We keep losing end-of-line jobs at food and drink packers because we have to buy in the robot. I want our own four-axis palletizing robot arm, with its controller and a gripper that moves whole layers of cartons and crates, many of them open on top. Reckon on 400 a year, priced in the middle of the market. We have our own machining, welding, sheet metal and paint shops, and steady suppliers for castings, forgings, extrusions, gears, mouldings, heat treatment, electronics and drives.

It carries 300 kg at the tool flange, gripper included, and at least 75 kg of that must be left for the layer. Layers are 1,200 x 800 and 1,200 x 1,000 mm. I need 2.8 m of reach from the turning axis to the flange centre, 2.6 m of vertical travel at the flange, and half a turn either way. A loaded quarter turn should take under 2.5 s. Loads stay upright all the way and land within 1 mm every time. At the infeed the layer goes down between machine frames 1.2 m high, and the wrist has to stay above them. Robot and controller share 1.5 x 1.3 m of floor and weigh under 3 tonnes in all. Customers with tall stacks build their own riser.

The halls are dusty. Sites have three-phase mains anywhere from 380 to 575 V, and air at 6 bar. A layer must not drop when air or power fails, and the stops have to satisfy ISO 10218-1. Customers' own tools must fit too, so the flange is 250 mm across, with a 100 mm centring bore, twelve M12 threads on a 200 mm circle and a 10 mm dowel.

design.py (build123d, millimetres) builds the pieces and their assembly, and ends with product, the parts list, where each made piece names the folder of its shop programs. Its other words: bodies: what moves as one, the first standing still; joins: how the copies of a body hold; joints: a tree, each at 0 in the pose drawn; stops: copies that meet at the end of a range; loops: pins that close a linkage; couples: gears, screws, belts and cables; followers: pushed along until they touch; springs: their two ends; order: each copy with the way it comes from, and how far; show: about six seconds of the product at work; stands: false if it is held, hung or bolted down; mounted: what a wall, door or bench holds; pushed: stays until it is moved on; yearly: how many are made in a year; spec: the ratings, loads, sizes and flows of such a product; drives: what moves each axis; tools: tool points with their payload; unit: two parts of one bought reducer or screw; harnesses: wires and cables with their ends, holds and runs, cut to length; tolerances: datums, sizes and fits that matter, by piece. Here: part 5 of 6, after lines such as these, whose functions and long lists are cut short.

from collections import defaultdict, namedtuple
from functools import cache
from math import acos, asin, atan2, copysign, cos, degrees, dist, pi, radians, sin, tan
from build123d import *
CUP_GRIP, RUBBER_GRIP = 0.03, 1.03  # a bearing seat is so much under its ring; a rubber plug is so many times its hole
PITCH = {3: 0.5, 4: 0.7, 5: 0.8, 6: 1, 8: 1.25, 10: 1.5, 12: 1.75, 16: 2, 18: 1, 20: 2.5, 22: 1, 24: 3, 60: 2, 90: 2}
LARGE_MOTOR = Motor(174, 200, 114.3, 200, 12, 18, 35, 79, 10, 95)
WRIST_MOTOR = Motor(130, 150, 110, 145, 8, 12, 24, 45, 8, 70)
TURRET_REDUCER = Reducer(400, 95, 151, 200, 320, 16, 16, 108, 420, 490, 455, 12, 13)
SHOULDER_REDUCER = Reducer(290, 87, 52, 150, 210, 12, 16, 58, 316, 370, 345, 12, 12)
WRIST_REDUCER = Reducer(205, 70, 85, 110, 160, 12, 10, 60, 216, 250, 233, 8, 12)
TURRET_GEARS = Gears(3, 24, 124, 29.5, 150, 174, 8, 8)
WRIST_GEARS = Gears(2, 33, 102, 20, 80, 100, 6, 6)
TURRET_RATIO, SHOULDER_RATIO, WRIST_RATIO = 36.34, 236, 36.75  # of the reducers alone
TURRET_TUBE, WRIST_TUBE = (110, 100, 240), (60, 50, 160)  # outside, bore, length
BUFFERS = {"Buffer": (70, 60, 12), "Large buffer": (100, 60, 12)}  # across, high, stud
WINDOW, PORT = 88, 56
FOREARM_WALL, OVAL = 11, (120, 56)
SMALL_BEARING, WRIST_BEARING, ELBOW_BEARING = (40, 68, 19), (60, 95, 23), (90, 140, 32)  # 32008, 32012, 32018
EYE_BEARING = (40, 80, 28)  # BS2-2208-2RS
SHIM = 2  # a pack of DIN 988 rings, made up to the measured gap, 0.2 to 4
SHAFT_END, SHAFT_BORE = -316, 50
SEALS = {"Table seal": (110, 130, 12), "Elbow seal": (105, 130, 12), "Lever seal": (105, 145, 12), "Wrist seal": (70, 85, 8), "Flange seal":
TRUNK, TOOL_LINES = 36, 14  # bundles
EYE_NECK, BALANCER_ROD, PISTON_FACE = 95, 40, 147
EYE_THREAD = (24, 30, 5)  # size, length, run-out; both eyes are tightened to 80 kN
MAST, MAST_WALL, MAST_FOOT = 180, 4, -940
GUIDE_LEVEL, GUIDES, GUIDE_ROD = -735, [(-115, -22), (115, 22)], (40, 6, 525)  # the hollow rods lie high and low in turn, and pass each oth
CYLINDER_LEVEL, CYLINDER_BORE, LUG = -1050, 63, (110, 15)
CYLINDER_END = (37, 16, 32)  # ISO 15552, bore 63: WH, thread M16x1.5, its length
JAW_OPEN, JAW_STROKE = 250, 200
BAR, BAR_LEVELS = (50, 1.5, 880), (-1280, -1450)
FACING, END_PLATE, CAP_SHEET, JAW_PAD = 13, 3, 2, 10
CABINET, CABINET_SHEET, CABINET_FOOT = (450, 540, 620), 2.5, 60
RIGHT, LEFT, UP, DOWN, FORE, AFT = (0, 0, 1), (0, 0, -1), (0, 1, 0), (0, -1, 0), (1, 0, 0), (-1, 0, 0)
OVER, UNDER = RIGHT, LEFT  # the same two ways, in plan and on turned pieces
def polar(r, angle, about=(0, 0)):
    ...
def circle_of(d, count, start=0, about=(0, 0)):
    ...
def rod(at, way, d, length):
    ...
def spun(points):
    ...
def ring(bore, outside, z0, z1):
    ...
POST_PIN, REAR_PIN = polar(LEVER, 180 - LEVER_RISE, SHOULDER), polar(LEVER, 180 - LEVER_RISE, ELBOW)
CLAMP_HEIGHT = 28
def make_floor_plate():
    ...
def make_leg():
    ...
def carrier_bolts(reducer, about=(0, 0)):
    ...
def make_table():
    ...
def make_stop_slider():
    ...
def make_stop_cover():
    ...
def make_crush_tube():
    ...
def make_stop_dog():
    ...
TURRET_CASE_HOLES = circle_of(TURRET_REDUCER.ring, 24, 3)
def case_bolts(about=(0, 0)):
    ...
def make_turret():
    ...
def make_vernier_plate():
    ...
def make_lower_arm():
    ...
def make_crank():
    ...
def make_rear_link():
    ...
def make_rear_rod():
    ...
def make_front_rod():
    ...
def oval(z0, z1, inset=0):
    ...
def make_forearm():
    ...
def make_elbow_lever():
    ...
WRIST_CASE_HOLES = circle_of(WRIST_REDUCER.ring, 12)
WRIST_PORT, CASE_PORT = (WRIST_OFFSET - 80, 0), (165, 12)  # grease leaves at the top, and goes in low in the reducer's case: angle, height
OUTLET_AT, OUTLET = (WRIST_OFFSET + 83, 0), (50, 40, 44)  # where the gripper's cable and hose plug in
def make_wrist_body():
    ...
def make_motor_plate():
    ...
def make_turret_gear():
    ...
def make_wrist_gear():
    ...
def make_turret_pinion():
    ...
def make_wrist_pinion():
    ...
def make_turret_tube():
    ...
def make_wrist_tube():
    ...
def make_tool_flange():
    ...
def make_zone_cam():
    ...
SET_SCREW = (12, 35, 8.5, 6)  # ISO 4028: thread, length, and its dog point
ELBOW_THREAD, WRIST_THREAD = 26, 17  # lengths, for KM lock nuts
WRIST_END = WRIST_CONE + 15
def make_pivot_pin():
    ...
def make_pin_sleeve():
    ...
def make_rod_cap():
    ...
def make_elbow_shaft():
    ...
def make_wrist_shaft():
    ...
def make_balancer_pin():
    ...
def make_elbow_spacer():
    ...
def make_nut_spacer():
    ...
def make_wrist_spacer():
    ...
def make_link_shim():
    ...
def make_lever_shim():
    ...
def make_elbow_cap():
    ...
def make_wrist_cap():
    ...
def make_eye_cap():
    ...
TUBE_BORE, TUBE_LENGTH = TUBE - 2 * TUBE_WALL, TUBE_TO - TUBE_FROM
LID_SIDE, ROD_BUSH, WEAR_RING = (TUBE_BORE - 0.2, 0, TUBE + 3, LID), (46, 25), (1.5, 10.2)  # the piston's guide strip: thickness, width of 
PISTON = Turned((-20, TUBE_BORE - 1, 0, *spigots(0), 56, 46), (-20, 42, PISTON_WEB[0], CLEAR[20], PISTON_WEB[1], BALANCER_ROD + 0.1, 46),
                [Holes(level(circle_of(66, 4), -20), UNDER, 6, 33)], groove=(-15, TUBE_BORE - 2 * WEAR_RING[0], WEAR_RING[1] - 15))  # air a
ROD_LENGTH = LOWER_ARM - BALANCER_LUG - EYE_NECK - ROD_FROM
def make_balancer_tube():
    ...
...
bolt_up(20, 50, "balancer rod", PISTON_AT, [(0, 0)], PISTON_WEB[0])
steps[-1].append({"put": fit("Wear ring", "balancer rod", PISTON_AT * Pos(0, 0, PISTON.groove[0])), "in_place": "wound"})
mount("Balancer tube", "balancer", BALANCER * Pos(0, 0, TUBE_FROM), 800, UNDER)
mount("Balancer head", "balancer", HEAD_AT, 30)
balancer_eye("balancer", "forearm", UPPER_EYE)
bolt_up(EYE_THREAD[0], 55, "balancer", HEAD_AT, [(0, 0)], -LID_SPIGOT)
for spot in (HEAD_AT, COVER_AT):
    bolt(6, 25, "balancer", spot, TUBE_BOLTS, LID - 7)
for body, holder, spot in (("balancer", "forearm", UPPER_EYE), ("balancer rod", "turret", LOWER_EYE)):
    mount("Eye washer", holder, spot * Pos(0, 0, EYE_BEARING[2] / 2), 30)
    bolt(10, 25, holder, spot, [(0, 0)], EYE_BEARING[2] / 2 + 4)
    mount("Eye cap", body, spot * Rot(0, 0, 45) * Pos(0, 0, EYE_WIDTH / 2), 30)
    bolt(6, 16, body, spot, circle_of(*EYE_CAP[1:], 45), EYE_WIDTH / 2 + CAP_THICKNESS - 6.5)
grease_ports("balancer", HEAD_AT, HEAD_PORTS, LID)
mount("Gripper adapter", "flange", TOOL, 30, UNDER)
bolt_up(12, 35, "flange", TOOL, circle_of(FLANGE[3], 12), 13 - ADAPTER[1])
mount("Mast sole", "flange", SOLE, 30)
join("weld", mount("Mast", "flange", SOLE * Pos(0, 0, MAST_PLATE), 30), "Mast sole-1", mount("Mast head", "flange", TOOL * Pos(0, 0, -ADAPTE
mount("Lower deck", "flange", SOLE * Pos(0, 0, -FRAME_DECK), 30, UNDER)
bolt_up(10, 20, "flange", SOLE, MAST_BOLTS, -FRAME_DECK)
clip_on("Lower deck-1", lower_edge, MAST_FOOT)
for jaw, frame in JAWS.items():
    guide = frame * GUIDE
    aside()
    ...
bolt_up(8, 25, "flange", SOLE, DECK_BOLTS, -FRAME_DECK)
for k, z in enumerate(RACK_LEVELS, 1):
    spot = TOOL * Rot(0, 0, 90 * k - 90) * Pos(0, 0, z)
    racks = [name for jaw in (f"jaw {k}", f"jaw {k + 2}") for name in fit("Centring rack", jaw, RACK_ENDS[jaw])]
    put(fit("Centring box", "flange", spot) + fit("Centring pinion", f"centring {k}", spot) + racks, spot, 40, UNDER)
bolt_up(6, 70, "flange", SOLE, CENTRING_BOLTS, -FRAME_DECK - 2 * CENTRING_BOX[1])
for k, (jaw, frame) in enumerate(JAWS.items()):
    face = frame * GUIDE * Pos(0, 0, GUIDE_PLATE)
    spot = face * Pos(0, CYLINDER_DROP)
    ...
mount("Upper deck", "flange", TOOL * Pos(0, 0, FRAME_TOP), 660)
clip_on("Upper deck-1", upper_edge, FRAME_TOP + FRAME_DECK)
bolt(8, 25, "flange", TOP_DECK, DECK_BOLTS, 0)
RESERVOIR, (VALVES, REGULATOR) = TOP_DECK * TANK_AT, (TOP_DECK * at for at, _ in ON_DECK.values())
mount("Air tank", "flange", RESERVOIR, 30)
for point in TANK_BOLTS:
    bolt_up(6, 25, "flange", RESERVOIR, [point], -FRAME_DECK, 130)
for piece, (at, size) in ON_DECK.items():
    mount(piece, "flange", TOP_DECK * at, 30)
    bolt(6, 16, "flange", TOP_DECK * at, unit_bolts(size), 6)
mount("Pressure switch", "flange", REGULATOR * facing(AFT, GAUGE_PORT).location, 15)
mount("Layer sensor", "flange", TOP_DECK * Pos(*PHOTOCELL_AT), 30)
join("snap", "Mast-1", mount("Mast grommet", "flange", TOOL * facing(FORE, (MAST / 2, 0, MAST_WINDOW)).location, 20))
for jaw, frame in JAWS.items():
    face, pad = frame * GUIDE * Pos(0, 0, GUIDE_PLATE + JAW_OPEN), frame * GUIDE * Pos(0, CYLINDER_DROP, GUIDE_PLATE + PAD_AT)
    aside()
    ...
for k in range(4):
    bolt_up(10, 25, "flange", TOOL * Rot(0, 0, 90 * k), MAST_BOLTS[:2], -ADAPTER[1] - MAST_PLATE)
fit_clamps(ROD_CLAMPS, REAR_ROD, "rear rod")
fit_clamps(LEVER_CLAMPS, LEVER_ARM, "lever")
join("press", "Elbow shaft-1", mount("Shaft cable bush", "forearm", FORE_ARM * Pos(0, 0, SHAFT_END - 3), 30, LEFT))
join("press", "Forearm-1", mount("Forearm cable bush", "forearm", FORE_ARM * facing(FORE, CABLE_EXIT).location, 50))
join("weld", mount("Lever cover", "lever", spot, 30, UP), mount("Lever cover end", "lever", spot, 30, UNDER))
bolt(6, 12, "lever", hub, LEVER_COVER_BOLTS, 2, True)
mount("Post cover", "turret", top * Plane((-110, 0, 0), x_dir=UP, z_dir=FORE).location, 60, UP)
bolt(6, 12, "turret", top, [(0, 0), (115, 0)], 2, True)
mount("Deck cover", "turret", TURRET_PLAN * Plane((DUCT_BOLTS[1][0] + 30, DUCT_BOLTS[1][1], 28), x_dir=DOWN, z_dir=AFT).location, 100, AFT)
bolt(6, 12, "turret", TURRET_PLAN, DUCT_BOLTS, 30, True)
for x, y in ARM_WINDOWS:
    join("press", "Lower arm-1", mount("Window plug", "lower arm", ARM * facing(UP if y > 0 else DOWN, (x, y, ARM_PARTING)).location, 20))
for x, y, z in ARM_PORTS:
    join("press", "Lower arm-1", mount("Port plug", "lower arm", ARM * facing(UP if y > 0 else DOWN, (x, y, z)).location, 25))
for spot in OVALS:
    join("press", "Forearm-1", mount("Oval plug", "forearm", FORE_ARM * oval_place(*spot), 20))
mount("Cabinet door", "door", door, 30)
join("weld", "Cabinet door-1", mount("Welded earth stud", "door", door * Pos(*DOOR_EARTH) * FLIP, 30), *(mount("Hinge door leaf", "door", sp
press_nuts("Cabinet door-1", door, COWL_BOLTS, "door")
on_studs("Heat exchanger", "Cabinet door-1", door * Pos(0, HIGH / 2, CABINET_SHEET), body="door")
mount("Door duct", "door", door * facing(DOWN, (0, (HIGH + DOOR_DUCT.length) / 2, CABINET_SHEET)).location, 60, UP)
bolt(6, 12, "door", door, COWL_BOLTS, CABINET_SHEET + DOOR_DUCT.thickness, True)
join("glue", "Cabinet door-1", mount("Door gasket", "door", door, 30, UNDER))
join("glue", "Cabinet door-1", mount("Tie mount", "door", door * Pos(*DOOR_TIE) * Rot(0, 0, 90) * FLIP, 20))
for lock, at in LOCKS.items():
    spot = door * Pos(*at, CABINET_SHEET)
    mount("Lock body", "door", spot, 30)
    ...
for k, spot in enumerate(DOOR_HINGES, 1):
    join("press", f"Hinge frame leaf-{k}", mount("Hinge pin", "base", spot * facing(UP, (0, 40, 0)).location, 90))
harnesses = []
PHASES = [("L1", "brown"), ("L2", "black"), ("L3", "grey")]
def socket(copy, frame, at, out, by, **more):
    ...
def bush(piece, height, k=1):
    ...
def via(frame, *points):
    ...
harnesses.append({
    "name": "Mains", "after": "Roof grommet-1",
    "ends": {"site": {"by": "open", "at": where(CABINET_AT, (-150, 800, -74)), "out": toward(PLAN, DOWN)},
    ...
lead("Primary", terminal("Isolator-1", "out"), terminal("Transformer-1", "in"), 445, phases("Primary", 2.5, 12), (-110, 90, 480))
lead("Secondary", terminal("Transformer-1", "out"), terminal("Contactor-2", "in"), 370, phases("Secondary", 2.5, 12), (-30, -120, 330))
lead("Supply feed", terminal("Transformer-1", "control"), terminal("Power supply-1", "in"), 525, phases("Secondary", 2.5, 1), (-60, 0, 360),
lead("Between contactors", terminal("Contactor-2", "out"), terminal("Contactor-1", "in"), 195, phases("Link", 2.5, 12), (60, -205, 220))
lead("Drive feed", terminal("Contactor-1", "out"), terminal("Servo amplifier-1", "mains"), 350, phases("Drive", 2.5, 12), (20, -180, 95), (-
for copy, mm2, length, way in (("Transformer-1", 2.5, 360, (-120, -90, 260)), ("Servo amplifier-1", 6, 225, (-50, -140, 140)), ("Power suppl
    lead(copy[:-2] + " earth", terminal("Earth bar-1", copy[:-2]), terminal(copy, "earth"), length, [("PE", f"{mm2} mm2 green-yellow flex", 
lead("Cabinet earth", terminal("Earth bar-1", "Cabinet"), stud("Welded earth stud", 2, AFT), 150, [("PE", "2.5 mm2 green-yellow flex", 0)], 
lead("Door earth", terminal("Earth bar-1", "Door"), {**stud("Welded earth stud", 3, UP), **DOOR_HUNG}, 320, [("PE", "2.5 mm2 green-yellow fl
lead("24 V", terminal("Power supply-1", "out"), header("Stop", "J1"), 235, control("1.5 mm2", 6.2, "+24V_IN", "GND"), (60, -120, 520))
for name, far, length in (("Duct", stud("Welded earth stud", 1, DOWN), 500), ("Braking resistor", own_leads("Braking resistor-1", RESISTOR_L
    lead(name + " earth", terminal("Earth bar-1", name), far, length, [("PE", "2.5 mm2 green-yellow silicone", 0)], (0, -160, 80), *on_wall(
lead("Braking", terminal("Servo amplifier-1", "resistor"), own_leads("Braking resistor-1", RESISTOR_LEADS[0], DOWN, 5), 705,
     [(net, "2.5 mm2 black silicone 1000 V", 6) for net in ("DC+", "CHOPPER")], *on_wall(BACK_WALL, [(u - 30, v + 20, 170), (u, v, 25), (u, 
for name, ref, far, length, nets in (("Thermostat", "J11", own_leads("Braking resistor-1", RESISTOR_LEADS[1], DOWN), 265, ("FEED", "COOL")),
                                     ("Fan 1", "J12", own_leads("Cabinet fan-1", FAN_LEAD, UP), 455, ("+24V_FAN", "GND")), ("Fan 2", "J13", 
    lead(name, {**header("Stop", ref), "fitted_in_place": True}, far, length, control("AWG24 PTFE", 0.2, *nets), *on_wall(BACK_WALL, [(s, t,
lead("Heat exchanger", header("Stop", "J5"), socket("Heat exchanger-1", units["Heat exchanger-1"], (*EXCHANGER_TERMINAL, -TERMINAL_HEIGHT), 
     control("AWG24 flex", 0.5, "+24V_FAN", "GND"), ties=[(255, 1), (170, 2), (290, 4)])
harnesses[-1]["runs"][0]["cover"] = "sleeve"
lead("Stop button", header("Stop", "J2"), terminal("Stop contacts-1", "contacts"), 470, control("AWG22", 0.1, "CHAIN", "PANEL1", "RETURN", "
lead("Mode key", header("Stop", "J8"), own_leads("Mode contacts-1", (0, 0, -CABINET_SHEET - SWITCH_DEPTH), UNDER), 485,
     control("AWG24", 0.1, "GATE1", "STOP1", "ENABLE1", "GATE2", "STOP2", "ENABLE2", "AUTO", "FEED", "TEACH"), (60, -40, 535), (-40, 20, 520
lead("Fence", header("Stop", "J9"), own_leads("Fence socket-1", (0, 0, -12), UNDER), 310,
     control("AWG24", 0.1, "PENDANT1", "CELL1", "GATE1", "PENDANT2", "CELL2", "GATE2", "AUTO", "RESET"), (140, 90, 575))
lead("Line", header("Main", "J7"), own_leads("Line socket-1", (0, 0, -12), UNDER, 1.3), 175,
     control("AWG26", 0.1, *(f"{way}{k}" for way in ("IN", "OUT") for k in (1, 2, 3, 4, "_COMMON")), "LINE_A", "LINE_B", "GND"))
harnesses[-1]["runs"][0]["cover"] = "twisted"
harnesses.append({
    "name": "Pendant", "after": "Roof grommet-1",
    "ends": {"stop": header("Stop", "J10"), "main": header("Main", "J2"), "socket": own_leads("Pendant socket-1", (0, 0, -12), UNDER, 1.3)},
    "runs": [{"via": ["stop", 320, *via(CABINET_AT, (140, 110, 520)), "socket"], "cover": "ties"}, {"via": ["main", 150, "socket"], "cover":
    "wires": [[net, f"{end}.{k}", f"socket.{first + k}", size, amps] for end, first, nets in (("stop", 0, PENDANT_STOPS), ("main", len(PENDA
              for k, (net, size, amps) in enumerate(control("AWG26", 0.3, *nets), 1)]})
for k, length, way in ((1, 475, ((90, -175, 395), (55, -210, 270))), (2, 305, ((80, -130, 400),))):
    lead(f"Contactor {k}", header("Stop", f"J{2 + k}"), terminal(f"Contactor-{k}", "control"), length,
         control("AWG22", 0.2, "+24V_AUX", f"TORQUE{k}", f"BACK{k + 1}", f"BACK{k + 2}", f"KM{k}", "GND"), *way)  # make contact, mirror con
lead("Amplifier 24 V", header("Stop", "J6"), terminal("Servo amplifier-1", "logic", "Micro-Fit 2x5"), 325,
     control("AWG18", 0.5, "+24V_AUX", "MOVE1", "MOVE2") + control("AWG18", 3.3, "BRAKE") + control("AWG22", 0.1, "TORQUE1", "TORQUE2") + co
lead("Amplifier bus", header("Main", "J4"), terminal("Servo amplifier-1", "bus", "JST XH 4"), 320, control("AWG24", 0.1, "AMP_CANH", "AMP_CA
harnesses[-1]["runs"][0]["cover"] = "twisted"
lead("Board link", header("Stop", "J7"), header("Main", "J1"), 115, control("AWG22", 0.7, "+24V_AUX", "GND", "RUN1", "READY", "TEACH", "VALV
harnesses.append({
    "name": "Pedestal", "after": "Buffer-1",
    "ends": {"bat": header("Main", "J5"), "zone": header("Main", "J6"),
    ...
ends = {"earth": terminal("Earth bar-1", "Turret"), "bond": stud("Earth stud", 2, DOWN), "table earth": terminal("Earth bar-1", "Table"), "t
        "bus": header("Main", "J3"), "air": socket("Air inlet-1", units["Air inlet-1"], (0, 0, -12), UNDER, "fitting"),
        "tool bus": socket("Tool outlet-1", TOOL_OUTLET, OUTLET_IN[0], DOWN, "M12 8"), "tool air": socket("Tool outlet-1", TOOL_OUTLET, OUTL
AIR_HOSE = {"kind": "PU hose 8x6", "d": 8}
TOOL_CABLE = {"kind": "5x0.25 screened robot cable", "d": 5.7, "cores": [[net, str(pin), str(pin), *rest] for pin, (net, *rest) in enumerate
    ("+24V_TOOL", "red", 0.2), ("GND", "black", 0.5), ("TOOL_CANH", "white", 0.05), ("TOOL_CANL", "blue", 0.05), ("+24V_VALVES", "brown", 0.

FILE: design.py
cables = [{**AIR_HOSE, "from": "air", "to": "tool air"}, {**TOOL_CABLE, "from": "bus", "to": "tool bus"}]
for k, (axis, (motor, frame, housing, *_)) in enumerate(motors.items()):
    angled = {"row": toward(frame), "exit": toward(SIDE, {"J1": LEFT, "J4": FORE}.get(axis, AFT))}
    mm2, d, amps = (4, 12, 17.5) if motor is LARGE_MOTOR else (1.5, 9, 6)
    ends[axis + " output"] = socket("Servo amplifier-1", units["Servo amplifier-1"], AMPLIFIER_OUTPUTS[k], UP, "M23 6", keyed="coded inserts")
    ends[axis + " input"] = socket("Servo amplifier-1", units["Servo amplifier-1"], AMPLIFIER_INPUTS[k], UP, "M17 6", keyed="coded inserts")
    for name, at, plug in zip((" power", " encoder"), motor_sockets(motor), ("M23 6", "M17 6")):
        ends[axis + name] = socket(housing, frame, at, DOWN, plug, **angled)
    u, v, w = ((f"{axis} {phase}", colour, amps) for phase, (_, colour) in zip("UVW", PHASES))
    power = [u, v, ("PE", "green-yellow", 0), (axis + " brake", "red 0.75 mm2", 0.9), (axis + " brake return", "white 0.75 mm2", 0.9), w]  # the M23 power insert: 1, 2, the leading earth contact, 4, 5, 6
    signals = [("+5V_ENC", "red", 0.13), ("GND", "black", 0.13), (axis + "_A", "green", 0.03), (axis + "_B", "yellow", 0.03), ("BAT", "brown", 0.01), ("GND", "blue", 0.01)]
    for kind, across, a, b, cores in ((f"6x{mm2} screened robot cable", d, " output", " power", power), ("6x0.25 screened robot cable", 6.1, " input", " encoder", signals)):
        cables.append({"kind": kind, "d": across, "from": axis + a, "to": axis + b, "cores": [[net, str(pin), str(pin), *rest] for pin, (net, *rest) in enumerate(cores, 1)]})
harnesses.append({
    "name": "Robot", "after": "Forearm cable bush-1", "ends": ends, "cables": cables,
    "wires": [["PE", a + ".1", b + ".1", "6 mm2 green-yellow flex"] for a, b in (("earth", "bond"), ("table earth", "table"))],
    "holds": {"roof": bush("Roof grommet", 0), "turret": bush("Turret cable bush", 15), "forearm": bush("Forearm cable bush", 12),
              **{name: {"by": copy, "at": where(spot, (0, 0, CLAMP_HEIGHT)), "along": toward(spot, FORE)} for name, (copy, spot) in clamps.items()}},
    "runs": [
        ["J1 output", 260, "roof"], ["J2 output", 250, "roof"], ["J3 output", 255, "roof"], ["J4 output", 270, "roof"], ["air", 275, "roof"],
        ["J1 input", 280, "roof"], ["J2 input", 275, "roof"], ["J3 input", 280, "roof"], ["J4 input", 290, "roof"], ["bus", 280, "roof"],
        ["earth", 690, *via(CABINET_AT, (-91, -150, 240), (-70, -80, 400), (0, 40, 490)), "roof"], ["turret", 350, *via(TURRET, (-30, 150, 0), (-115, 115, -20)), "bond"],
        ["table earth", 695, *via(CABINET_AT, (-120, -150, 240), (-85, -80, 400), (0, 40, 490)), "roof"], ["roof", 640, *via(TABLE_TOP, (-40, 215, -90)), "table"],
        {"via": ["roof", 1150, "turret"], "cover": "braid"},
        ["turret", 330, *via(TURRET, (20, 150, 45)), "J1 power"], ["turret", 415, *via(TURRET, (15, 140, 50), (30, 260, 105)), "J1 encoder"],
        ["turret", 360, *via(TURRET, (45, 160, 70)), "cheek", 300, "J2 power"], ["cheek", 380, "J2 encoder"],
        {"via": ["turret", 183, *via(TURRET, (3, 105, -25)), "dome"], "cover": "braid"},
        ["dome", 535, *via(TURRET, (90, 105, -260)), "J3 power"], ["dome", 650, *via(TURRET, (80, 95, -262), (190, 115, -280)), "J3 encoder"],
        {"via": ["dome", 370, *via(TURRET, (-50, 135, -265)), "post foot"], "cover": "braid"},
        {"via": ["post foot", 115, "post head", 620, *via(TURRET, (-150, 660, -410)), "rod foot", 556, "rod head", 830, *via(link_frame(REAR_PIN), (20, 40, -375)), "lever"], "cover": "grey conduit 20"},
        {"via": ["lever", 1845, *via(LEVER_ARM, (-80, 50, -365), (0, 0, -300), (0, 0, -70)), *via(FORE_ARM, (15, 70, 10), (190, 185, 0), (700, 50, 0)), "forearm"], "cover": "braid"},
        {"via": ["forearm", 745, *via(WRIST_BODY, (-140, -60, 20), (-20, -150, 190)), "wrist"], "cover": "conduit 20"},
        ["wrist", 465, *via(WRIST_BODY, (375, 0, 245)), "J4 power"], ["wrist", 350, *via(WRIST_BODY, (385, 50, 225)), "J4 encoder"],
        ["wrist", 250, *via(WRIST_BODY, (345, -10, 185)), "tool bus"], ["wrist", 300, *via(WRIST_BODY, (365, -10, 170)), "tool air"]]})

# ---- the gripper's own lead: from the wrist's outlet down the middle of axis 4 and the mast, to valves and tank
harnesses.append({
    "name": "Gripper", "after": "Forearm cable bush-1",
    "ends": {"bus": socket("Tool outlet-1", TOOL_OUTLET, OUTLET_OUT[0], OVER, "M12 8"), "air": socket("Tool outlet-1", TOOL_OUTLET, OUTLET_OUT[1], OVER, "fitting"),
             "valves": socket("Valve terminal-1", VALVES, VALVE_FEEDS[0], OVER, "M12 8"), "tank": socket("Air tank-1", RESERVOIR, TANK_PORTS[0], OVER, "fitting")},
    "holds": {"axis 4": bush("Wrist cable bush", 12), "mast": bush("Mast grommet", -2)},
    "runs": [["bus", 210, "axis 4"], ["air", 175, "axis 4"], ["axis 4", 1120, *via(TOOL, (0, 0, -20), (-30, 0, -760)), "mast"],
             ["mast", 615, *via(TOOL, (175, 10, -780), (180, 10, -645), (165, 50, -450)), "valves"], ["mast", 745, *via(TOOL, (185, -10, -780), (195, -12, -645), (140, -130, -380)), "tank"]],
    "cables": [{**TOOL_CABLE, "from": "bus", "to": "valves"}, {**AIR_HOSE, "from": "air", "to": "tank"}]})


def gripper_line(name, port, far, way, cable, holds=None):
    harnesses.append({"name": name, "after": "Mast grommet-1", "ends": {"valve": socket("Valve terminal-1", VALVES, port, OVER, far["by"], keyed="label and length"), "far": far},
                      "holds": holds or {}, "runs": [["valve", *way, "far"]], "cables": [{**cable, "from": "valve", "to": "far"}]})


def deck_clips(k, lane):
    """On its way down to a cylinder, a line is clipped to the edge of each deck, clear of the guide rods."""
    line = LANES.index((k, lane))
    return {deck: {"by": f"Hose clip-{n + 1}", "at": where(places["Hose clip"][n], (HOSE_CLIP[2], 0, 3)), "along": toward(TOOL, UNDER)} for deck, n in (("lower", line), ("upper", len(LANES) + line))}


# ---- on the gripper: the valves' two ports to each cylinder's two. A stroke sensor for each pair of jaws tells open, gripping and empty apart.
# Sensors are pinned to IEC 60947-5-2: 1 plus, 3 minus, 4 signal.
SENSOR_CABLE = {"kind": "3x0.25 cable", "d": 4.5, "cores": [["+24V_SENSOR", "1", "1", "brown", 0.03], ["GND", "3", "3", "blue", 0.03], ["SIGNAL", "4", "4", "black", 0.01]]}
harnesses.append({"name": "Tank", "after": "Mast grommet-1", "runs": [["tank", 355, *via(TOOL, (190, -290, -400)), "regulator"]], "cables": [{**AIR_HOSE, "from": "tank", "to": "regulator"}],
                  "ends": {"tank": socket("Air tank-1", RESERVOIR, TANK_PORTS[1], OVER, "fitting"), "regulator": socket("Filter regulator-1", REGULATOR, REGULATOR_PORTS[0], DOWN, "fitting")}})
gripper_line("Regulator", VALVE_FEEDS[1], socket("Filter regulator-1", REGULATOR, REGULATOR_PORTS[1], UP, "fitting"), [230, *via(TOOL, (245, 35, -470))], AIR_HOSE)
gripper_line("Pressure switch", VALVE_INPUTS[3], socket("Pressure switch-1", places["Pressure switch"][0], PRESSURE_SOCKET, DOWN, "M8 4"), [345, *via(TOOL, (300, -30, -410))], SENSOR_CABLE)
gripper_line("Layer sensor", VALVE_INPUTS[2], socket("Layer sensor-1", places["Layer sensor"][0], PHOTOCELL_SOCKET, OVER, "M8 4"), [365, *via(TOOL, (290, 175, -440))], SENSOR_CABLE)
for k, above in ((1, 230), (2, 550)):
    gripper_line(f"Stroke sensor {k}", VALVE_INPUTS[k - 1], socket(f"Stroke sensor-{k}", places["Cylinder"][k - 1], STROKE_SOCKET, FORE, "M8 4"),
                 [above, "upper", 330, "lower", 160], SENSOR_CABLE, deck_clips(k, 0))
for k, (*lengths, way) in enumerate((((235, 220), (330, 330), ()), ((405, 460), (345, 325), ()), ((660, 690), (385, 360), ((0, 150, -470),)), ((650, 590), (345, 325), ((150, -130, -470),))), 1):
    for n, (port, above, between, below, lane) in enumerate(zip(CYLINDER_PORTS, *lengths, (180, 225), (1, -1))):
        gripper_line(f"Jaw {k} {('close', 'open')[n]}", VALVE_PORTS[2 * k + n - 2], socket(f"Cylinder-{k}", places["Cylinder"][k - 1], port, FORE, "fitting"),
                     [above, *via(TOOL, *way), "upper", between, "lower", below], {"kind": "PU hose 6x4", "d": 6}, deck_clips(k, lane))


def copies(name, piece):
    return [place * piece for place in places[name]]


if __name__ == "__main__":
    assembly = Compound(children=[
        *copies("Floor plate", make_floor_plate()),  # Floor plate
        *copies("Leg", make_leg()),  # Leg
        *copies("Table", make_table()),  # Table
        *copies("Turret", make_turret()),  # Turret
        *copies("Lower arm", make_lower_arm()),  # Lower arm
        *copies("Crank", make_crank()),  # Crank
        *copies("Rear link", make_rear_link()),  # Rear link
        *copies("Rear rod", make_rear_rod()),  # Rear rod
        *copies("Front rod", make_front_rod()),  # Front rod
        *copies("Forearm", make_forearm()),  # Forearm
        *copies("Elbow lever", make_elbow_lever()),  # Elbow lever
        *copies("Wrist body", make_wrist_body()),  # Wrist body
        *copies("Motor plate", make_motor_plate()),  # Motor plate
        *copies("Turret gear", make_turret_gear()),  # Turret gear
        *copies("Wrist gear", make_wrist_gear()),  # Wrist gear
        *copies("Turret pinion", make_turret_pinion()),  # Turret pinion
        *copies("Wrist pinion", make_wrist_pinion()),  # Wrist pinion
        *copies("Turret tube", make_turret_tube()),  # Turret tube
        *copies("Wrist tube", make_wrist_tube()),  # Wrist tube
        *copies("Tool flange", make_tool_flange()),  # Tool flange
        *copies("Zone cam", make_zone_cam()),  # Zone cam
        *copies("Stop dog", make_stop_dog()),  # Stop dog
        *copies("Stop slider", make_stop_slider()),  # Stop slider
        *copies("Stop cover", make_stop_cover()),  # Stop cover
        *copies("Crush tube", make_crush_tube()),  # Crush tube
        *copies("Vernier plate", make_vernier_plate()),  # Vernier plate
        *copies("Encoder guard", make_encoder_guard()),  # Encoder guard
        *copies("Pivot pin", make_pivot_pin()),  # Pivot pin
        *copies("Pin sleeve", make_pin_sleeve()),  # Pin sleeve
        *copies("Rod cap", make_rod_cap()),  # Rod cap
        *copies("Elbow shaft", make_elbow_shaft()),  # Elbow shaft
        *copies("Wrist shaft", make_wrist_shaft()),  # Wrist shaft
        *copies("Balancer pin", make_balancer_pin()),  # Balancer pin
        *copies("Elbow spacer", make_elbow_spacer()),  # Elbow spacer

        *copies("Nut spacer", make_nut_spacer()),  # Nut spacer
        *copies("Wrist spacer", make_wrist_spacer()),  # Wrist spacer
        *copies("Link shim", make_link_shim()),  # Link shim
        *copies("Lever shim", make_lever_shim()),  # Lever shim
        *copies("Elbow cap", make_elbow_cap()),  # Elbow cap
        *copies("Wrist cap", make_wrist_cap()),  # Wrist cap
        *copies("Eye cap", make_eye_cap()),  # Eye cap
        *copies("Balancer tube", make_balancer_tube()),  # Balancer tube
        *copies("Balancer head", make_balancer_head()),  # Balancer head
        *copies("Balancer cover", make_balancer_cover()),  # Balancer cover
        *copies("Balancer rod", make_balancer_rod()),  # Balancer rod
        *copies("Balancer piston", make_balancer_piston()),  # Balancer piston
        *copies("Guide disc", make_guide_disc()),  # Guide disc
        *copies("Outer spring", make_outer_spring()),  # Outer spring
        *copies("Middle spring", make_middle_spring()),  # Middle spring
        *copies("Inner spring", make_inner_spring()),  # Inner spring
        *copies("Core spring", make_core_spring()),  # Core spring
        *copies("Balancer eye", make_balancer_eye()),  # Balancer eye
        *copies("Lever cover", make_lever_cover()),  # Lever cover
        *copies("Lever cover end", make_lever_cover_end()),  # Lever cover end
        *copies("Post cover", make_post_cover()),  # Post cover
        *copies("Deck cover", make_deck_cover()),  # Deck cover
        *copies("Gripper adapter", make_gripper_adapter()),  # Gripper adapter
        *copies("Mast", make_mast()),  # Mast
        *copies("Mast head", make_mast_head()),  # Mast head
        *copies("Mast sole", make_mast_sole()),  # Mast sole
        *copies("Lower deck", make_lower_deck()),  # Lower deck
        *copies("Upper deck", make_upper_deck()),  # Upper deck
        *copies("Guide plate", make_guide_plate()),  # Guide plate
        *copies("Cylinder lug", make_cylinder_lug()),  # Cylinder lug
        *copies("Guide rod", make_guide_rod()),  # Guide rod
        *copies("Jaw beam", make_jaw_beam()),  # Jaw beam
        *copies("Rod sleeve", make_rod_sleeve()),  # Rod sleeve
        *copies("Rack post", make_rack_post()),  # Rack post
        *copies("Jaw hanger", make_jaw_hanger()),  # Jaw hanger
        *copies("Hanger cap", make_hanger_cap()),  # Hanger cap
        *copies("Knee cap", make_knee_cap()),  # Knee cap
        *copies("Jaw gusset", make_jaw_gusset()),  # Jaw gusset
        *copies("Jaw cross bar", make_jaw_cross_bar()),  # Jaw cross bar
        *copies("Jaw pad", make_jaw_pad()),  # Jaw pad
        *copies("Jaw shin", make_jaw_shin()),  # Jaw shin
        *copies("Jaw end plate", make_jaw_end_plate()),  # Jaw end plate
        *copies("Jaw bar", make_jaw_bar()),  # Jaw bar
        *copies("Cabinet shell", make_cabinet_shell()),  # Cabinet shell
        *copies("Cabinet base", make_cabinet_base()),  # Cabinet base
        *copies("Cabinet roof", make_cabinet_roof()),  # Cabinet roof
        *copies("Cabinet door", make_cabinet_door()),  # Cabinet door
        *copies("Door duct", make_door_duct()),  # Door duct
        *copies("Door sill", make_door_sill()),  # Door sill
        *copies("Rear duct", make_rear_duct()),  # Rear duct
        *copies("Duct end", make_duct_end()),  # Duct end
        *copies("Cabinet skid", make_cabinet_skid()),  # Cabinet skid
        *copies("Main board", make_main_board()),  # Main board
        *copies("Stop board", make_stop_board()),  # Stop board
        *copies("Large motor housing", motor_housing(LARGE_MOTOR)),  # Large motor housing
        *copies("Large motor stator", motor_stator(LARGE_MOTOR)),  # Large motor stator
        *copies("Large motor rotor", motor_rotor(LARGE_MOTOR)),  # Large motor rotor
        *copies("Large motor brake", motor_brake(LARGE_MOTOR)),  # Large motor brake
        *copies("Large motor encoder", encoder()),  # Large motor encoder
        *copies("Wrist motor housing", motor_housing(WRIST_MOTOR)),  # Wrist motor housing
        *copies("Wrist motor stator", motor_stator(WRIST_MOTOR)),  # Wrist motor stator
        *copies("Wrist motor rotor", motor_rotor(WRIST_MOTOR)),  # Wrist motor rotor
        *copies("Wrist motor brake", motor_brake(WRIST_MOTOR)),  # Wrist motor brake
        *copies("Wrist motor encoder", encoder()),  # Wrist motor encoder
        *copies("Turret reducer case", reducer_case(TURRET_REDUCER, TURRET_CASE_HOLES)),  # Turret reducer case
        *copies("Turret reducer carrier", reducer_carrier(TURRET_REDUCER)),  # Turret reducer carrier
        *copies("Turret main bearing", reducer_bearing(TURRET_REDUCER)),  # Turret main bearing
        *copies("Turret cycloid disc", reducer_disc(TURRET_REDUCER)),  # Turret cycloid disc
        *copies("Turret eccentric shaft", reducer_crank(TURRET_REDUCER)),  # Turret eccentric shaft
        *copies("Shoulder reducer carrier", reducer_carrier(SHOULDER_REDUCER)),  # Shoulder reducer carrier
        *copies("Shoulder main bearing", reducer_bearing(SHOULDER_REDUCER)),  # Shoulder main bearing
        *copies("Shoulder cycloid disc", reducer_disc(SHOULDER_REDUCER)),  # Shoulder cycloid disc
        *copies("Shoulder eccentric shaft", reducer_crank(SHOULDER_REDUCER)),  # Shoulder eccentric shaft
        *copies("Wrist reducer case", reducer_case(WRIST_REDUCER, WRIST_CASE_HOLES)),  # Wrist reducer case
        *copies("Wrist reducer carrier", reducer_carrier(WRIST_REDUCER)),  # Wrist reducer carrier
        *copies("Wrist main bearing", reducer_bearing(WRIST_REDUCER)),  # Wrist main bearing
        *copies("Wrist cycloid disc", reducer_disc(WRIST_REDUCER)),  # Wrist cycloid disc
        *copies("Wrist eccentric shaft", reducer_crank(WRIST_REDUCER)),  # Wrist eccentric shaft
        *copies("Shoulder reducer case", reducer_case(SHOULDER_REDUCER, case_bolts())),  # Shoulder reducer case
        *copies("Shoulder input gear", input_gear()),  # Shoulder input gear
        *copies("Turret reducer input", reducer_sun(TURRET_REDUCER, TURRET_GEARS, TURRET_SUN)),  # Turret reducer input
        *copies("Wrist reducer input", reducer_sun(WRIST_REDUCER, WRIST_GEARS, WRIST_SUN)),  # Wrist reducer input
        *copies("Link bearing cup", taper_ring(SMALL_BEARING, True)),  # Link bearing cup
        *copies("Link bearing cone", taper_ring(SMALL_BEARING, False)),  # Link bearing cone
        *copies("Wrist bearing cup", taper_ring(WRIST_BEARING, True)),  # Wrist bearing cup
        *copies("Wrist bearing cone", taper_ring(WRIST_BEARING, False)),  # Wrist bearing cone
        *copies("Elbow bearing cup", taper_ring(ELBOW_BEARING, True)),  # Elbow bearing cup
        *copies("Elbow bearing cone", taper_ring(ELBOW_BEARING, False)),  # Elbow bearing cone
        *copies("Eye bearing outer ring", barrel_ring(True)),  # Eye bearing outer ring
        *copies("Eye bearing inner ring", barrel_ring(False)),  # Eye bearing inner ring
        *copies("Table seal", lip_seal(*SEALS["Table seal"])),  # Table seal
        *copies("Elbow seal", lip_seal(*SEALS["Elbow seal"])),  # Elbow seal
        *copies("Lever seal", lip_seal(*SEALS["Lever seal"])),  # Lever seal
        *copies("Wrist seal", lip_seal(*SEALS["Wrist seal"])),  # Wrist seal
        *copies("Flange seal", lip_seal(*SEALS["Flange seal"])),  # Flange seal
        *copies("Link seal", lip_seal(*SEALS["Link seal"])),  # Link seal
        *copies("Elbow lock nut", lock_nut(90, 120, 16)),  # Elbow lock nut
        *copies("Wrist lock nut", lock_nut(60, 80, 11)),  # Wrist lock nut
        *copies("Elbow shim", built(ring(ELBOW_BEARING[0] + 0.1, 110, 0, SHIM))),  # Elbow shim
        *copies("Wrist shim", built(ring(WRIST_BEARING[0] + 0.1, 75, 0, SHIM))),  # Wrist shim
        *copies("Turret pinion washer", built(ring(13.5, 44, 0, 4))),  # Turret pinion washer
        *copies("Wrist pinion washer", built(ring(9, 28, 0, 3))),  # Wrist pinion washer
        *copies("Eye washer", built(ring(10.5, 50, 0, 4))),  # Eye washer
        *copies("Set screw with thread lock", built(rod((0, 0, 0), UNDER, SET_SCREW[0], SET_SCREW[1] - SET_SCREW[3]), rod((0, 0, 0), UNDER, SET_SCREW[2], SET_SCREW[1]))),  # Set screw with thread lock
        *copies("Dowel", built(rod((0, 0, 0), OVER, 10, 24))),  # Dowel
        *copies("Hose clip", hose_clip()),  # Hose clip
        *copies("Diamond pin", diamond_pin()),  # Diamond pin
        *copies("Standoff", built(ring(3, 4.2, 0, 10))),  # Standoff
        *copies("Rod bush", built(ring(BALANCER_ROD + 0.08, ROD_BUSH[0] + 0.08, 0, ROD_BUSH[1]))),  # Rod bush
        *copies("Wear ring", built(ring(PISTON.groove[1], TUBE_BORE - 0.1, 0.1, WEAR_RING[1] - 0.1))),  # Wear ring
        *copies("Buffer", buffer("Buffer")),  # Buffer
        *copies("Large buffer", buffer("Large buffer")),  # Large buffer
        *copies("Grease nipple", grease_nipple()),  # Grease nipple
        *copies("Earth stud", earth_stud(8)),  # Earth stud
        *copies("Bar plug", built(ring(BAR[0] - 8, RUBBER_GRIP * (BAR[0] - 2 * BAR[1]), -14, 0), rod((0, 0, 0), OVER, BAR[0], 3))),  # Bar plug
        *copies("Rod plug", built(ring(22, RUBBER_GRIP * (GUIDE_ROD[0] - 2 * GUIDE_ROD[1]), -14, 0), rod((0, 0, 0), OVER, 34, 2))),  # Rod plug
        *copies("Window plug", built(rod((0, 0, 1), UNDER, RUBBER_GRIP * WINDOW, 12))),  # Window plug
        *copies("Port plug", built(rod((0, 0, 0), UNDER, RUBBER_GRIP * PORT, 16))),  # Port plug
        *copies("Oval plug", built(oval(-10, 1, -1))),  # Oval plug
        *copies("Turret cable bush", built(ring(TRUNK, RUBBER_GRIP * TURRET_TUBE[1], 0, 30))),  # Turret cable bush
        *copies("Wrist cable bush", built(ring(TOOL_LINES, RUBBER_GRIP * WRIST_TUBE[1], 0, 24))),  # Wrist cable bush
        *copies("Forearm cable bush", built(ring(25, RUBBER_GRIP * 50, 0, 24))),  # Forearm cable bush
        *copies("Cable gland", bulkhead(12)),  # Cable gland
        *copies("Air inlet", bulkhead(5)),  # Air inlet
        *copies("Gland nut", built(hexagon(26, 0, 5), less=[rod((0, 0, 0), OVER, 20, 5)])),  # Gland nut
        *copies("Roof grommet", grommet(60, TRUNK, CABINET_SHEET)),  # Roof grommet
        *copies("Small grommet", grommet(25, 9, CABINET_SHEET)),  # Small grommet
        *copies("Mast grommet", grommet(25, TOOL_LINES, MAST_WALL)),  # Mast grommet
        *copies("Servo amplifier", servo_amplifier()),  # Servo amplifier
        *copies("Earth bar", cabinet_unit("Earth bar")),  # Earth bar
        *copies("Contactor", cabinet_unit("Contactor")),  # Contactor
        *copies("Power supply", cabinet_unit("Power supply")),  # Power supply
        *copies("Braking resistor", unit_box(UNITS["Braking resistor"])),  # Braking resistor
        *copies("Transformer", cabinet_unit("Transformer")),  # Transformer
        *copies("Cabinet fan", cabinet_fan()),  # Cabinet fan
        *copies("Heat exchanger", built(unit_box(UNITS["Heat exchanger"]), block(24, 16, -TERMINAL_HEIGHT, 0, EXCHANGER_TERMINAL))),  # Heat exchanger
        *copies("Door gasket", door_gasket()),  # Door gasket
        *copies("Hinge frame leaf", frame_leaf()),  # Hinge frame leaf
        *copies("Hinge door leaf", door_leaf()),  # Hinge door leaf
        *copies("Hinge pin", hinge_pin()),  # Hinge pin
        *copies("Tie mount", built(block(28, 28, 0, 2), block(10, 10, 0, 5, r=1), less=[block(5, 12, 2, 3.6, r=0.3)])),  # Tie mount
        *copies("Lock body", lock_body()),  # Lock body
        *copies("Lock ring", built(hexagon(27, 0, 4), less=[rod((0, 0, 0), OVER, 22, 4)])),  # Lock ring
        *copies("Lock knob", lock_knob()),  # Lock knob
        *copies("Lock tongue", lock_tongue()),  # Lock tongue
        *copies("Isolator knob", switch_head(58, 48)),  # Isolator knob
        *copies("Isolator", switch_block(64)),  # Isolator
        *copies("Stop button", switch_head(36, 40)),  # Stop button
        *copies("Stop contacts", switch_block(40)),  # Stop contacts
        *copies("Mode key", switch_head(30, 24)),  # Mode key
        *copies("Mode contacts", switch_block(40)),  # Mode contacts
        *copies("Battery box", battery_box()),  # Battery box
        *copies("Zone switch", zone_switch()),  # Zone switch
        *copies("Cylinder", cylinder_body()),  # Cylinder
        *copies("Cylinder rod", cylinder_rod()),  # Cylinder rod
        *copies("Rod coupling", rod_coupling()),  # Rod coupling
        *copies("Centring box", centring_box()),  # Centring box
        *copies("Centring pinion", centring_pinion()),  # Centring pinion
        *copies("Centring rack", centring_rack()),  # Centring rack
        *copies("Guide bush", guide_bush()),  # Guide bush
        *copies("Valve terminal", unit_box(VALVE_SIZE, [(at, OVER, 14) for at in VALVE_PORTS + VALVE_FEEDS + VALVE_INPUTS])),  # Valve terminal
        *copies("Air tank", air_tank()),  # Air tank
        *copies("Filter regulator", filter_regulator()),  # Filter regulator
        *copies("Pressure switch", pressure_switch()),  # Pressure switch
        *copies("Stroke sensor", stroke_sensor()),  # Stroke sensor
        *copies("Layer sensor", photocell()),  # Layer sensor
        *copies("Tool outlet", unit_box(OUTLET, [(at, way, 14) for points, way in ((OUTLET_IN, DOWN), (OUTLET_OUT, OVER)) for at in points])),  # Tool outlet
        *copies("Cable clamp 17", cable_clamp(17)),  # Cable clamp 17
        *copies("Cable clamp 25", cable_clamp(25)),  # Cable clamp 25
        *copies("Welded earth stud", earth_stud(0)),  # Welded earth stud
        *copies("Press stud", built(spun([(0, 0), (3, 0), (3, 17.4), (2.4, 18), (0, 18)]))),  # Press stud
        *copies("Lock nut M6", built(hexagon(10, 0, 5.2), rod((0, 0, 0), OVER, 9, 7), less=[rod((0, 0, 0), OVER, 6, 7)])),  # Lock nut M6
        *copies("Press nut", built(ring(6, 11, 0, 4), ring(6, 8.7, -0.9, 0))),  # Press nut
        *copies("Rivet nut", built(ring(8, 11, -15, 0))),  # Rivet nut
        *copies("Pin washer", built(ring(10.5, 62, 0, 5))),  # Pin washer
        *copies("Grease plug", built(rod((0, 0, -8), OVER, 8, 8), hexagon(13, 0, 6))),  # Grease plug
        *copies("Fence socket", panel_socket(12)),  # Fence socket
        *copies("Pendant socket", panel_socket(23)),  # Pendant socket
        *copies("Line socket", panel_socket(23)),  # Line socket
        *copies("Sealing cap", built(rod((0, 0, 0), OVER, SHOULDER_REDUCER.hollow + 0.3, 8))),  # Sealing cap
        *copies("Long facing", bar_facing(LONG_FACING)),  # Long facing
        *copies("Short facing", bar_facing(SHORT_FACING)),  # Short facing
        *copies("Band clamp", band_clamp()),  # Band clamp
        *copies("Shaft cable bush", built(ring(42, RUBBER_GRIP * SHAFT_BORE, 0, 20))),  # Shaft cable bush
        *copies("Screw M3x8", screw(*screws["Screw M3x8"])),  # Screw M3x8
        *copies("Screw M3x20", screw(*screws["Screw M3x20"])),  # Screw M3x20
        *copies("Screw M6x16 with thread lock", screw(*screws["Screw M6x16 with thread lock"])),  # Screw M6x16 with thread lock
        *copies("Screw M6x25 with thread lock", screw(*screws["Screw M6x25 with thread lock"])),  # Screw M6x25 with thread lock
        *copies("Screw M6x50 with thread lock", screw(*screws["Screw M6x50 with thread lock"])),  # Screw M6x50 with thread lock
        *copies("Screw M6x70 with thread lock", screw(*screws["Screw M6x70 with thread lock"])),  # Screw M6x70 with thread lock
        *copies("Screw M8x20 with thread lock", screw(*screws["Screw M8x20 with thread lock"])),  # Screw M8x20 with thread lock
        *copies("Screw M8x25 with thread lock", screw(*screws["Screw M8x25 with thread lock"])),  # Screw M8x25 with thread lock
        *copies("Screw M8x30 with thread lock", screw(*screws["Screw M8x30 with thread lock"])),  # Screw M8x30 with thread lock
        *copies("Screw M8x35 with thread lock", screw(*screws["Screw M8x35 with thread lock"])),  # Screw M8x35 with thread lock
        *copies("Screw M8x45 with thread lock", screw(*screws["Screw M8x45 with thread lock"])),  # Screw M8x45 with thread lock
        *copies("Screw M10x20 with thread lock", screw(*screws["Screw M10x20 with thread lock"])),  # Screw M10x20 with thread lock
        *copies("Screw M10x25 with thread lock", screw(*screws["Screw M10x25 with thread lock"])),  # Screw M10x25 with thread lock
        *copies("Screw M12x35 with thread lock", screw(*screws["Screw M12x35 with thread lock"])),  # Screw M12x35 with thread lock
        *copies("Screw M12x50 with thread lock", screw(*screws["Screw M12x50 with thread lock"])),  # Screw M12x50 with thread lock
        *copies("Screw M12x60 with thread lock", screw(*screws["Screw M12x60 with thread lock"])),  # Screw M12x60 with thread lock
        *copies("Screw M12x90 with thread lock", screw(*screws["Screw M12x90 with thread lock"])),  # Screw M12x90 with thread lock
        *copies("Screw M16x55 with thread lock", screw(*screws["Screw M16x55 with thread lock"])),  # Screw M16x55 with thread lock
        *copies("Screw M16x60 with thread lock", screw(*screws["Screw M16x60 with thread lock"])),  # Screw M16x60 with thread lock
        *copies("Screw M16x90 with thread lock", screw(*screws["Screw M16x90 with thread lock"])),  # Screw M16x90 with thread lock
        *copies("Screw M20x50 with thread lock", screw(*screws["Screw M20x50 with thread lock"])),  # Screw M20x50 with thread lock
        *copies("Screw M20x55 with thread lock", screw(*screws["Screw M20x55 with thread lock"])),  # Screw M20x55 with thread lock
        *copies("Screw M24x55 with thread lock", screw(*screws["Screw M24x55 with thread lock"])),  # Screw M24x55 with thread lock
        *copies("Button screw M6x12", screw(*screws["Button screw M6x12"])),  # Button screw M6x12
        *copies("O-ring 110x2", o_ring(*o_rings["O-ring 110x2"])),  # O-ring 110x2
        *copies("O-ring 114x2", o_ring(*o_rings["O-ring 114x2"])),  # O-ring 114x2
        *copies("O-ring 150x3", o_ring(*o_rings["O-ring 150x3"])),  # O-ring 150x3
        *copies("O-ring 200x3", o_ring(*o_rings["O-ring 200x3"])),  # O-ring 200x3
        *copies("O-ring 216x2", o_ring(*o_rings["O-ring 216x2"])),  # O-ring 216x2
        *copies("O-ring 250x3", o_ring(*o_rings["O-ring 250x3"])),  # O-ring 250x3
        *copies("O-ring 316x3", o_ring(*o_rings["O-ring 316x3"])),  # O-ring 316x3
        *copies("O-ring 420x3", o_ring(*o_rings["O-ring 420x3"])),  # O-ring 420x3
    ])

# ================================================================ the product
YELLOW, GREY, RED = "#f0bf0a paint", "#414448 paint", "#c8202c plastic"
IRON, MILD, SHEET, C45, ALLOY = "ductile iron", "mild steel S235", "steel DC01", "steel C45", "alloy steel 42CrMo4"
GEAR, SHAFT, LIGHT = "case-hardening steel 16MnCr5", "hardened shaft steel", "aluminium 6061-T6"
MADE = {
    (MILD, GREY): ["Floor plate", "Jaw bar", "Cabinet skid"],
    (C45, GREY): ["Stop cover"],
    ("cast iron", GREY): ["Leg", "Table"],
    (IRON, YELLOW): ["Turret", "Lower arm", "Crank", "Rear link", "Rear rod", "Front rod", "Forearm", "Elbow lever", "Wrist body"],
    ("cast iron", YELLOW): ["Motor plate"],
    (GEAR, "steel"): ["Turret gear", "Wrist gear", "Turret pinion", "Wrist pinion"],
    (C45, "blackened steel"): ["Turret tube", "Wrist tube", "Stop slider", "Tool flange", "Elbow spacer", "Nut spacer", "Wrist spacer", "Elbow cap", "Wrist cap", "Eye cap"],
    (MILD, "zinc steel"): ["Zone cam", "Crush tube"],
    ("stainless steel 304", "steel"): ["Vernier plate"],
    ("ABS", RED): ["Encoder guard"],
    (ALLOY, "blackened steel"): ["Pivot pin", "Elbow shaft", "Wrist shaft", "Balancer pin"],
    (C45, YELLOW): ["Stop dog", "Pin sleeve", "Rod cap", "Balancer head", "Balancer cover", "Balancer eye"],
    (C45, "steel"): ["Link shim", "Lever shim", "Balancer piston"],
    (MILD, YELLOW): ["Balancer tube", "Mast", "Mast head", "Mast sole", "Jaw beam", "Rod sleeve", "Rack post", "Jaw hanger", "Hanger cap", "Knee cap", "Jaw gusset", "Jaw cross bar", "Jaw pad", "Jaw shin"],
    (SHAFT, "chrome"): ["Balancer rod", "Guide rod"],
    ("cast iron", "steel"): ["Guide disc"],
    ("spring steel", "blackened steel"): ["Outer spring", "Middle spring", "Inner spring", "Core spring"],
    (SHEET, YELLOW): ["Lever cover", "Lever cover end", "Post cover", "Deck cover"],
    (LIGHT, "aluminium"): ["Gripper adapter", "Lower deck", "Upper deck", "Guide plate", "Cylinder lug"],
    (MILD, "grey paint"): ["Jaw end plate"],
    (SHEET, GREY): ["Cabinet shell", "Cabinet base", "Cabinet roof", "Cabinet door", "Door duct", "Door sill", "Rear duct", "Duct end"],
    ("FR4", "green plastic"): ["Main board", "Stop board"],
}
pieces = {name: {"folder": name.lower().replace(" ", "_"), "material": material, "finish": finish} for (material, finish), names in MADE.items() for name in names}


def threads(d, points, z0, z1, male=False, pitch=None):
    return [{"male": male, "d": d, "pitch": pitch or PITCH[d], "from": [*p, z0], "to": [*p, z1]} for p in points]


def buy(name, what, finish="steel", **more):
    pieces[name] = {"bought": what, "finish": finish, **more}


MIDDLE = [(0, 0)]
pieces["Elbow shaft"]["threads"] = threads(90, MIDDLE, SHAFT_END, SHAFT_END + ELBOW_THREAD, True)
pieces["Wrist shaft"]["threads"] = threads(60, MIDDLE, WRIST_END, WRIST_END - WRIST_THREAD, True)
for name, (standard, d, length) in screws.items():
    buy(name, f"{standard} M{d}x{length}", "blackened steel")
buy("Screw M24x55 with thread lock", "socket cap screw ISO 4762 M24x55, class 12.9", "blackened steel", threads=threads(24, MIDDLE, 0, -55, True))
buy("Screw M12x50 with thread lock", "socket cap screw ISO 4762 M12x50, class 12.9", "blackened steel", threads=threads(12, MIDDLE, 0, -50, True))  # these hold the stop cover
pieces["Balancer rod"]["threads"] = threads(EYE_THREAD[0], MIDDLE, ROD_LENGTH + EYE_THREAD[1], ROD_LENGTH + EYE_THREAD[2], True)
pieces["Balancer eye"]["threads"] = [{"male": False, "d": EYE_THREAD[0], "pitch": PITCH[EYE_THREAD[0]], "from": [EYE_NECK - EYE_THREAD[2], 0, 0], "to": [EYE_NECK - EYE_THREAD[1] - 5, 0, 0]}]
for kind, motor, what, grams in (("Large", LARGE_MOTOR, "AC servo motor 400 V 5.5 kW 30 N m 4000 rpm with 24 V brake 60 N m and absolute encoder", (9000, 9000, 7500, 3000, 500)),
                                 ("Wrist", WRIST_MOTOR, "AC servo motor 400 V 2.5 kW 9 N m 4000 rpm with 24 V brake 12 N m and absolute encoder", (3300, 3600, 2800, 1200, 500))):
    for part, finish, mass in zip(("housing", "stator", "rotor", "brake", "encoder"), ("black paint", "copper", "steel", "steel", RED), grams):
        buy(f"{kind} motor {part}", what, finish, grams=mass)
    pieces[f"{kind} motor rotor"]["threads"] = threads(motor.bolt, MIDDLE, -motor.reach, 32 - motor.reach)
pieces["Large motor housing"]["threads"] = threads(6, GUARD_BOLTS, LARGE_MOTOR.length, LARGE_MOTOR.length - 13)
# Each reducer is sold whole; its pins, lobes and first-stage teeth are left plain, and its discs and cranks ride with the carrier
for kind, what, others, grams in (
        ("Turret", f"hollow cycloidal reducer, size RV-500C, {TURRET_RATIO}:1, 4900 N m, with main bearings", ["Turret reducer case", "Turret reducer input"], (48000, 1200, 8000, 700, 44000, 7000)),
        ("Shoulder", f"cycloidal reducer, size RV-550, {SHOULDER_RATIO}:1, 5390 N m, with main bearings", ["Shoulder reducer case", "Shoulder input gear"], (25000, 900, 4500, 600, 16000, 700)),
        ("Wrist", f"hollow cycloidal reducer, size RV-120C, {WRIST_RATIO}:1, 1176 N m, with main bearings for 3920 N m of tilt, and grease port", ["Wrist reducer case", "Wrist reducer input"], (8000, 550, 1400, 200, 8000, 1800))):
    for name, mass in zip([f"{kind} {part}" for part in ("reducer carrier", "main bearing", "cycloid disc", "eccentric shaft")] + others, grams):
        buy(name, what, YELLOW if name == "Wrist reducer case" else "blackened steel" if name.endswith(("case", "carrier")) else "steel", grams=mass)
for kind, r, gears, top in (("Turret", TURRET_REDUCER, TURRET_GEARS, TURRET_SUN), ("Wrist", WRIST_REDUCER, WRIST_GEARS, WRIST_SUN)):
    pieces[f"{kind} reducer carrier"]["threads"] = threads(r.bolt, carrier_bolts(r), 0, 1.8 * r.bolt)
    pieces[f"{kind} reducer input"]["threads"] = threads(gears.bolt, circle_of(gears.circle, gears.count), top, top - 2.4 * gears.bolt)
pieces["Wrist reducer case"]["threads"] = [{"male": False, "d": 8, "pitch": PITCH[8], **{end: [*polar(WRIST_REDUCER.flange / 2 - z, CASE_PORT[0]), CASE_PORT[1]] for end, z in (("from", 0), ("to", 12))}}]
for kind, number, sizes in (("Link", 32008, SMALL_BEARING), ("Wrist", 32012, WRIST_BEARING), ("Elbow", 32018, ELBOW_BEARING)):
    for part in ("cup", "cone"):
        buy(f"{kind} bearing {part}", "tapered roller bearing {} {}x{}x{}".format(number, *sizes))
for part in ("outer", "inner"):
    buy(f"Eye bearing {part} ring", "sealed spherical roller bearing BS2-2208-2RS {}x{}x{}".format(*EYE_BEARING))
for name, sizes in SEALS.items():
    buy(name, "radial shaft seal DIN 3760 {}x{}x{}".format(*sizes), "black rubber", material="rubber NBR")
for name, what in (("Window plug", f"blanking plug {WINDOW}"), ("Port plug", f"blanking plug {PORT}"), ("Oval plug", "oval blanking plug {} x {}".format(*OVAL)),
                   ("Turret cable bush", "split cable bush 100"), ("Wrist cable bush", "split cable bush 50, bore 14"), ("Forearm cable bush", "split cable bush 50, bore 25"),
                   ("Shaft cable bush", "split cable bush 50, bore 42"), ("Roof grommet", "split cable grommet 60"), ("Small grommet", "cable grommet 25, for 2.5 sheet"), ("Mast grommet", "split cable grommet 25, for 4 sheet")):
    buy(name, what, "black rubber", material="rubber NBR")

for name in (name for name in places if name.startswith("Cable clamp")):
    buy(name, f"hinged rubber-lined {name.lower()} with M8 stud", YELLOW, grams=120, threads=threads(8, MIDDLE, 0, -11, True) + threads(6, MIDDLE, 56, 43))
buy("Elbow lock nut", "self-locking shaft nut KM18 M90x2", threads=threads(90, MIDDLE, 0, 16))
buy("Wrist lock nut", "self-locking shaft nut KM12 M60x2", threads=threads(60, MIDDLE, 0, 11))
buy("Turret pinion washer", "large washer 13.5x44x4, DIN 440")
buy("Wrist pinion washer", "large washer 9x28x3, DIN 440")
buy("Eye washer", "shaft end washer 10.5x50x4")
buy("Set screw with thread lock", "set screw with dog point ISO 4028 M12x35", threads=threads(12, MIDDLE, 0, SET_SCREW[3] - SET_SCREW[1], True))
buy("Elbow shim", "pack of shim rings DIN 988 90x110, chosen to measure")
buy("Wrist shim", "pack of shim rings DIN 988 60x75, chosen to measure")
buy("Wear ring", "bronze-filled PTFE guide strip 10x1.5, cut for a bore of 220", "bronze", material="PTFE", flexible=True)
buy("Dowel", "ISO2338 10x24")
buy("Hose clip", "push-mount clip for lines of 4.5 to 6, with fir-tree peg", "black plastic", material="PA6")
buy("Diamond pin", "diamond locating pin 10x24, hardened and ground, head f7, shank s6")
buy("Standoff", "STANDOFF M3x10")
buy("Rod bush", "sintered bronze bush 40x46x25", "bronze", material="sintered bronze")
for (name, sizes), grams in zip(BUFFERS.items(), (380, 760)):
    buy(name, "polyurethane buffer {}x{} with M{} stud".format(*sizes), "black rubber", grams=grams, threads=threads(sizes[2], MIDDLE, 0, -18, True))
buy("Grease nipple", "grease nipple DIN 71412 M8", "zinc steel", threads=threads(8, MIDDLE, 0, -8, True))
buy("Servo amplifier", "four-axis servo amplifier 400 V, 3 x 80 A and 40 A peak, with encoder inputs, brake outputs, dynamic brake, two-channel safe stop 1 with watched ramp, safe torque off, and through-wall heat sink", "aluminium", grams=12000)
buy("Contactor", "contactor 3-pole 400 V 32 A, coil 24 V 5 W, with mirror contact and make contact 24 V 6 A", "grey plastic", grams=600)
buy("Power supply", "power supply 400 V to 24 V 10 A, with fuse", "aluminium", grams=1100)
buy("Braking resistor", "braking resistor 33 ohm 1000 W, caged, with thermal cut-out, earth lead and heat-proof leads", "aluminium", grams=900)
buy("Transformer", "three-phase autotransformer, taps 380 to 575 V, to 400 V 10 kVA", "grey paint", grams=42000)
buy("Earth bar", "earth bar, ten ways", "brass", grams=230)
buy("Earth stud", "earth stud M6 with nut and toothed lock washer", "brass", threads=threads(6, MIDDLE, 0, -8, True))
buy("Rod plug", "ribbed plug for a bore of 28", "black rubber", material="rubber NBR")
buy("Bar plug", "ribbed tube plug {}x{}".format(*BAR), "black rubber", material="rubber NBR")
buy("Band clamp", "worm-drive hose clip DIN 3017, 50 to 70, band 9", material="stainless steel 304", grams=18, flexible=True)
for name, length in (("Long facing", LONG_FACING), ("Short facing", SHORT_FACING)):
    buy(name, f"half-round sponge rubber profile {BAR[0]}x{FACING}, {length:g} long", "black rubber", material="foam", grams=round(0.6 * length))
for name, sizes in o_rings.items():
    buy(name, "ORING {}x{}".format(*sizes), "black rubber", material="rubber NBR")
buy("Sealing cap", f"end cap seal {SHOULDER_REDUCER.hollow}x8", "black rubber", material="rubber NBR")
buy("Welded earth stud", "weld-on earth stud M6 with nut and toothed lock washer", "copper", material=MILD)
buy("Press stud", "STUD M6x18")
buy("Lock nut M6", "ISO7040 M6")
buy("Press nut", "CLINCH M6")
buy("Pin washer", "shaft end washer 10.5x62x5")
buy("Grease plug", "screw plug M8 with bonded seal", "zinc steel", threads=threads(8, MIDDLE, 0, -8, True))
buy("Rivet nut", "blind rivet nut M8 with flush head", "zinc steel", threads=threads(8, MIDDLE, 0, -15))
for name, what, grams in (("Fence socket", "M12, 8 poles", 40), ("Pendant socket", "M23, 17 poles", 80), ("Line socket", "M23, 16 poles", 80)):
    buy(name, f"panel socket {what}, with M20x1.5 body and leads", "zinc steel", grams=grams, threads=threads(20, MIDDLE, 0, -12, True, 1.5))
buy("Heat exchanger", "air-to-air heat exchanger 20 W/K with its two fans, 24 V 12 W, and gasket", "aluminium", grams=3200)
buy("Door gasket", "self-adhesive EPDM foam strip {}x{}".format(*GASKET), "black rubber", material="foam")
for part in ("frame leaf", "door leaf", "pin"):
    buy("Hinge " + part, "weld-on hinge 16x80 with knurled drive-in pin", "zinc steel" if part == "pin" else GREY, material=MILD)
buy("Tie mount", "self-adhesive cable tie mount 28x28", "black plastic", material="PA6")
for part, finish, grams, thread in (("body", "zinc steel", 25, threads(22, MIDDLE, 0, TONGUE + 0.1, True)), ("ring", "zinc steel", 8, threads(22, MIDDLE, 0, 4)),
                                    ("knob", "black plastic", 40, threads(6, MIDDLE, TONGUE - 3.8, TONGUE + 10)), ("tongue", "zinc steel", 30, [])):
    buy("Lock " + part, "quarter-turn cam lock with keyed wing knob", finish, grams=grams, threads=thread)
buy("Cabinet fan", "fan 24 V 5 W 120x38", "black plastic", grams=300)
for head, contacts, what, finish in (("Isolator knob", "Isolator", "main switch and circuit breaker 3-pole 600 V 16 A", "black plastic"),
                                     ("Mode key", "Mode contacts", "key switch 22 mm, three positively driven changeover contacts 24 V 3 A, with leads", "zinc steel"),
                                     ("Stop button", "Stop contacts", "emergency stop button 22 mm, two channels, 24 V 3 A", RED)):
    buy(head, what, finish, grams=50, threads=threads(22, MIDDLE, 0, -16, True))
    buy(contacts, what, "black plastic", grams=200, threads=threads(22, MIDDLE, -CABINET_SHEET, -20))
buy("Cable gland", "cable gland M20x1.5 with strain relief", "black plastic", grams=15, threads=threads(20, MIDDLE, 0, -12, True, 1.5))
buy("Air inlet", "bulkhead push-in fitting M20x1.5 for hose 8", "brass", threads=threads(20, MIDDLE, 0, -12, True, 1.5))
buy("Gland nut", "lock nut M20x1.5", "brass", threads=threads(20, MIDDLE, 0, 5, pitch=1.5))
buy("Battery box", "encoder battery box with four D cells, 6 V", "black paint", grams=1500)
buy("Zone switch", "inductive proximity switch 24 V on its stand", GREY, grams=350)
for name, grams in (("Cylinder", 2050), ("Cylinder rod", 930)):
    buy(name, f"pneumatic cylinder ISO 15552, bore {CYLINDER_BORE}, stroke {JAW_STROKE}, 6 bar, cushioned", "aluminium" if grams > 1000 else "chrome", grams=grams)
pieces["Cylinder"]["threads"] = threads(8, CYLINDER_BOLTS, 0, -18)
pieces["Cylinder rod"]["threads"] = threads(CYLINDER_END[1], MIDDLE, JAW_STROKE + CYLINDER_END[0] + CYLINDER_END[2], JAW_STROKE + CYLINDER_END[0], True, 1.5)
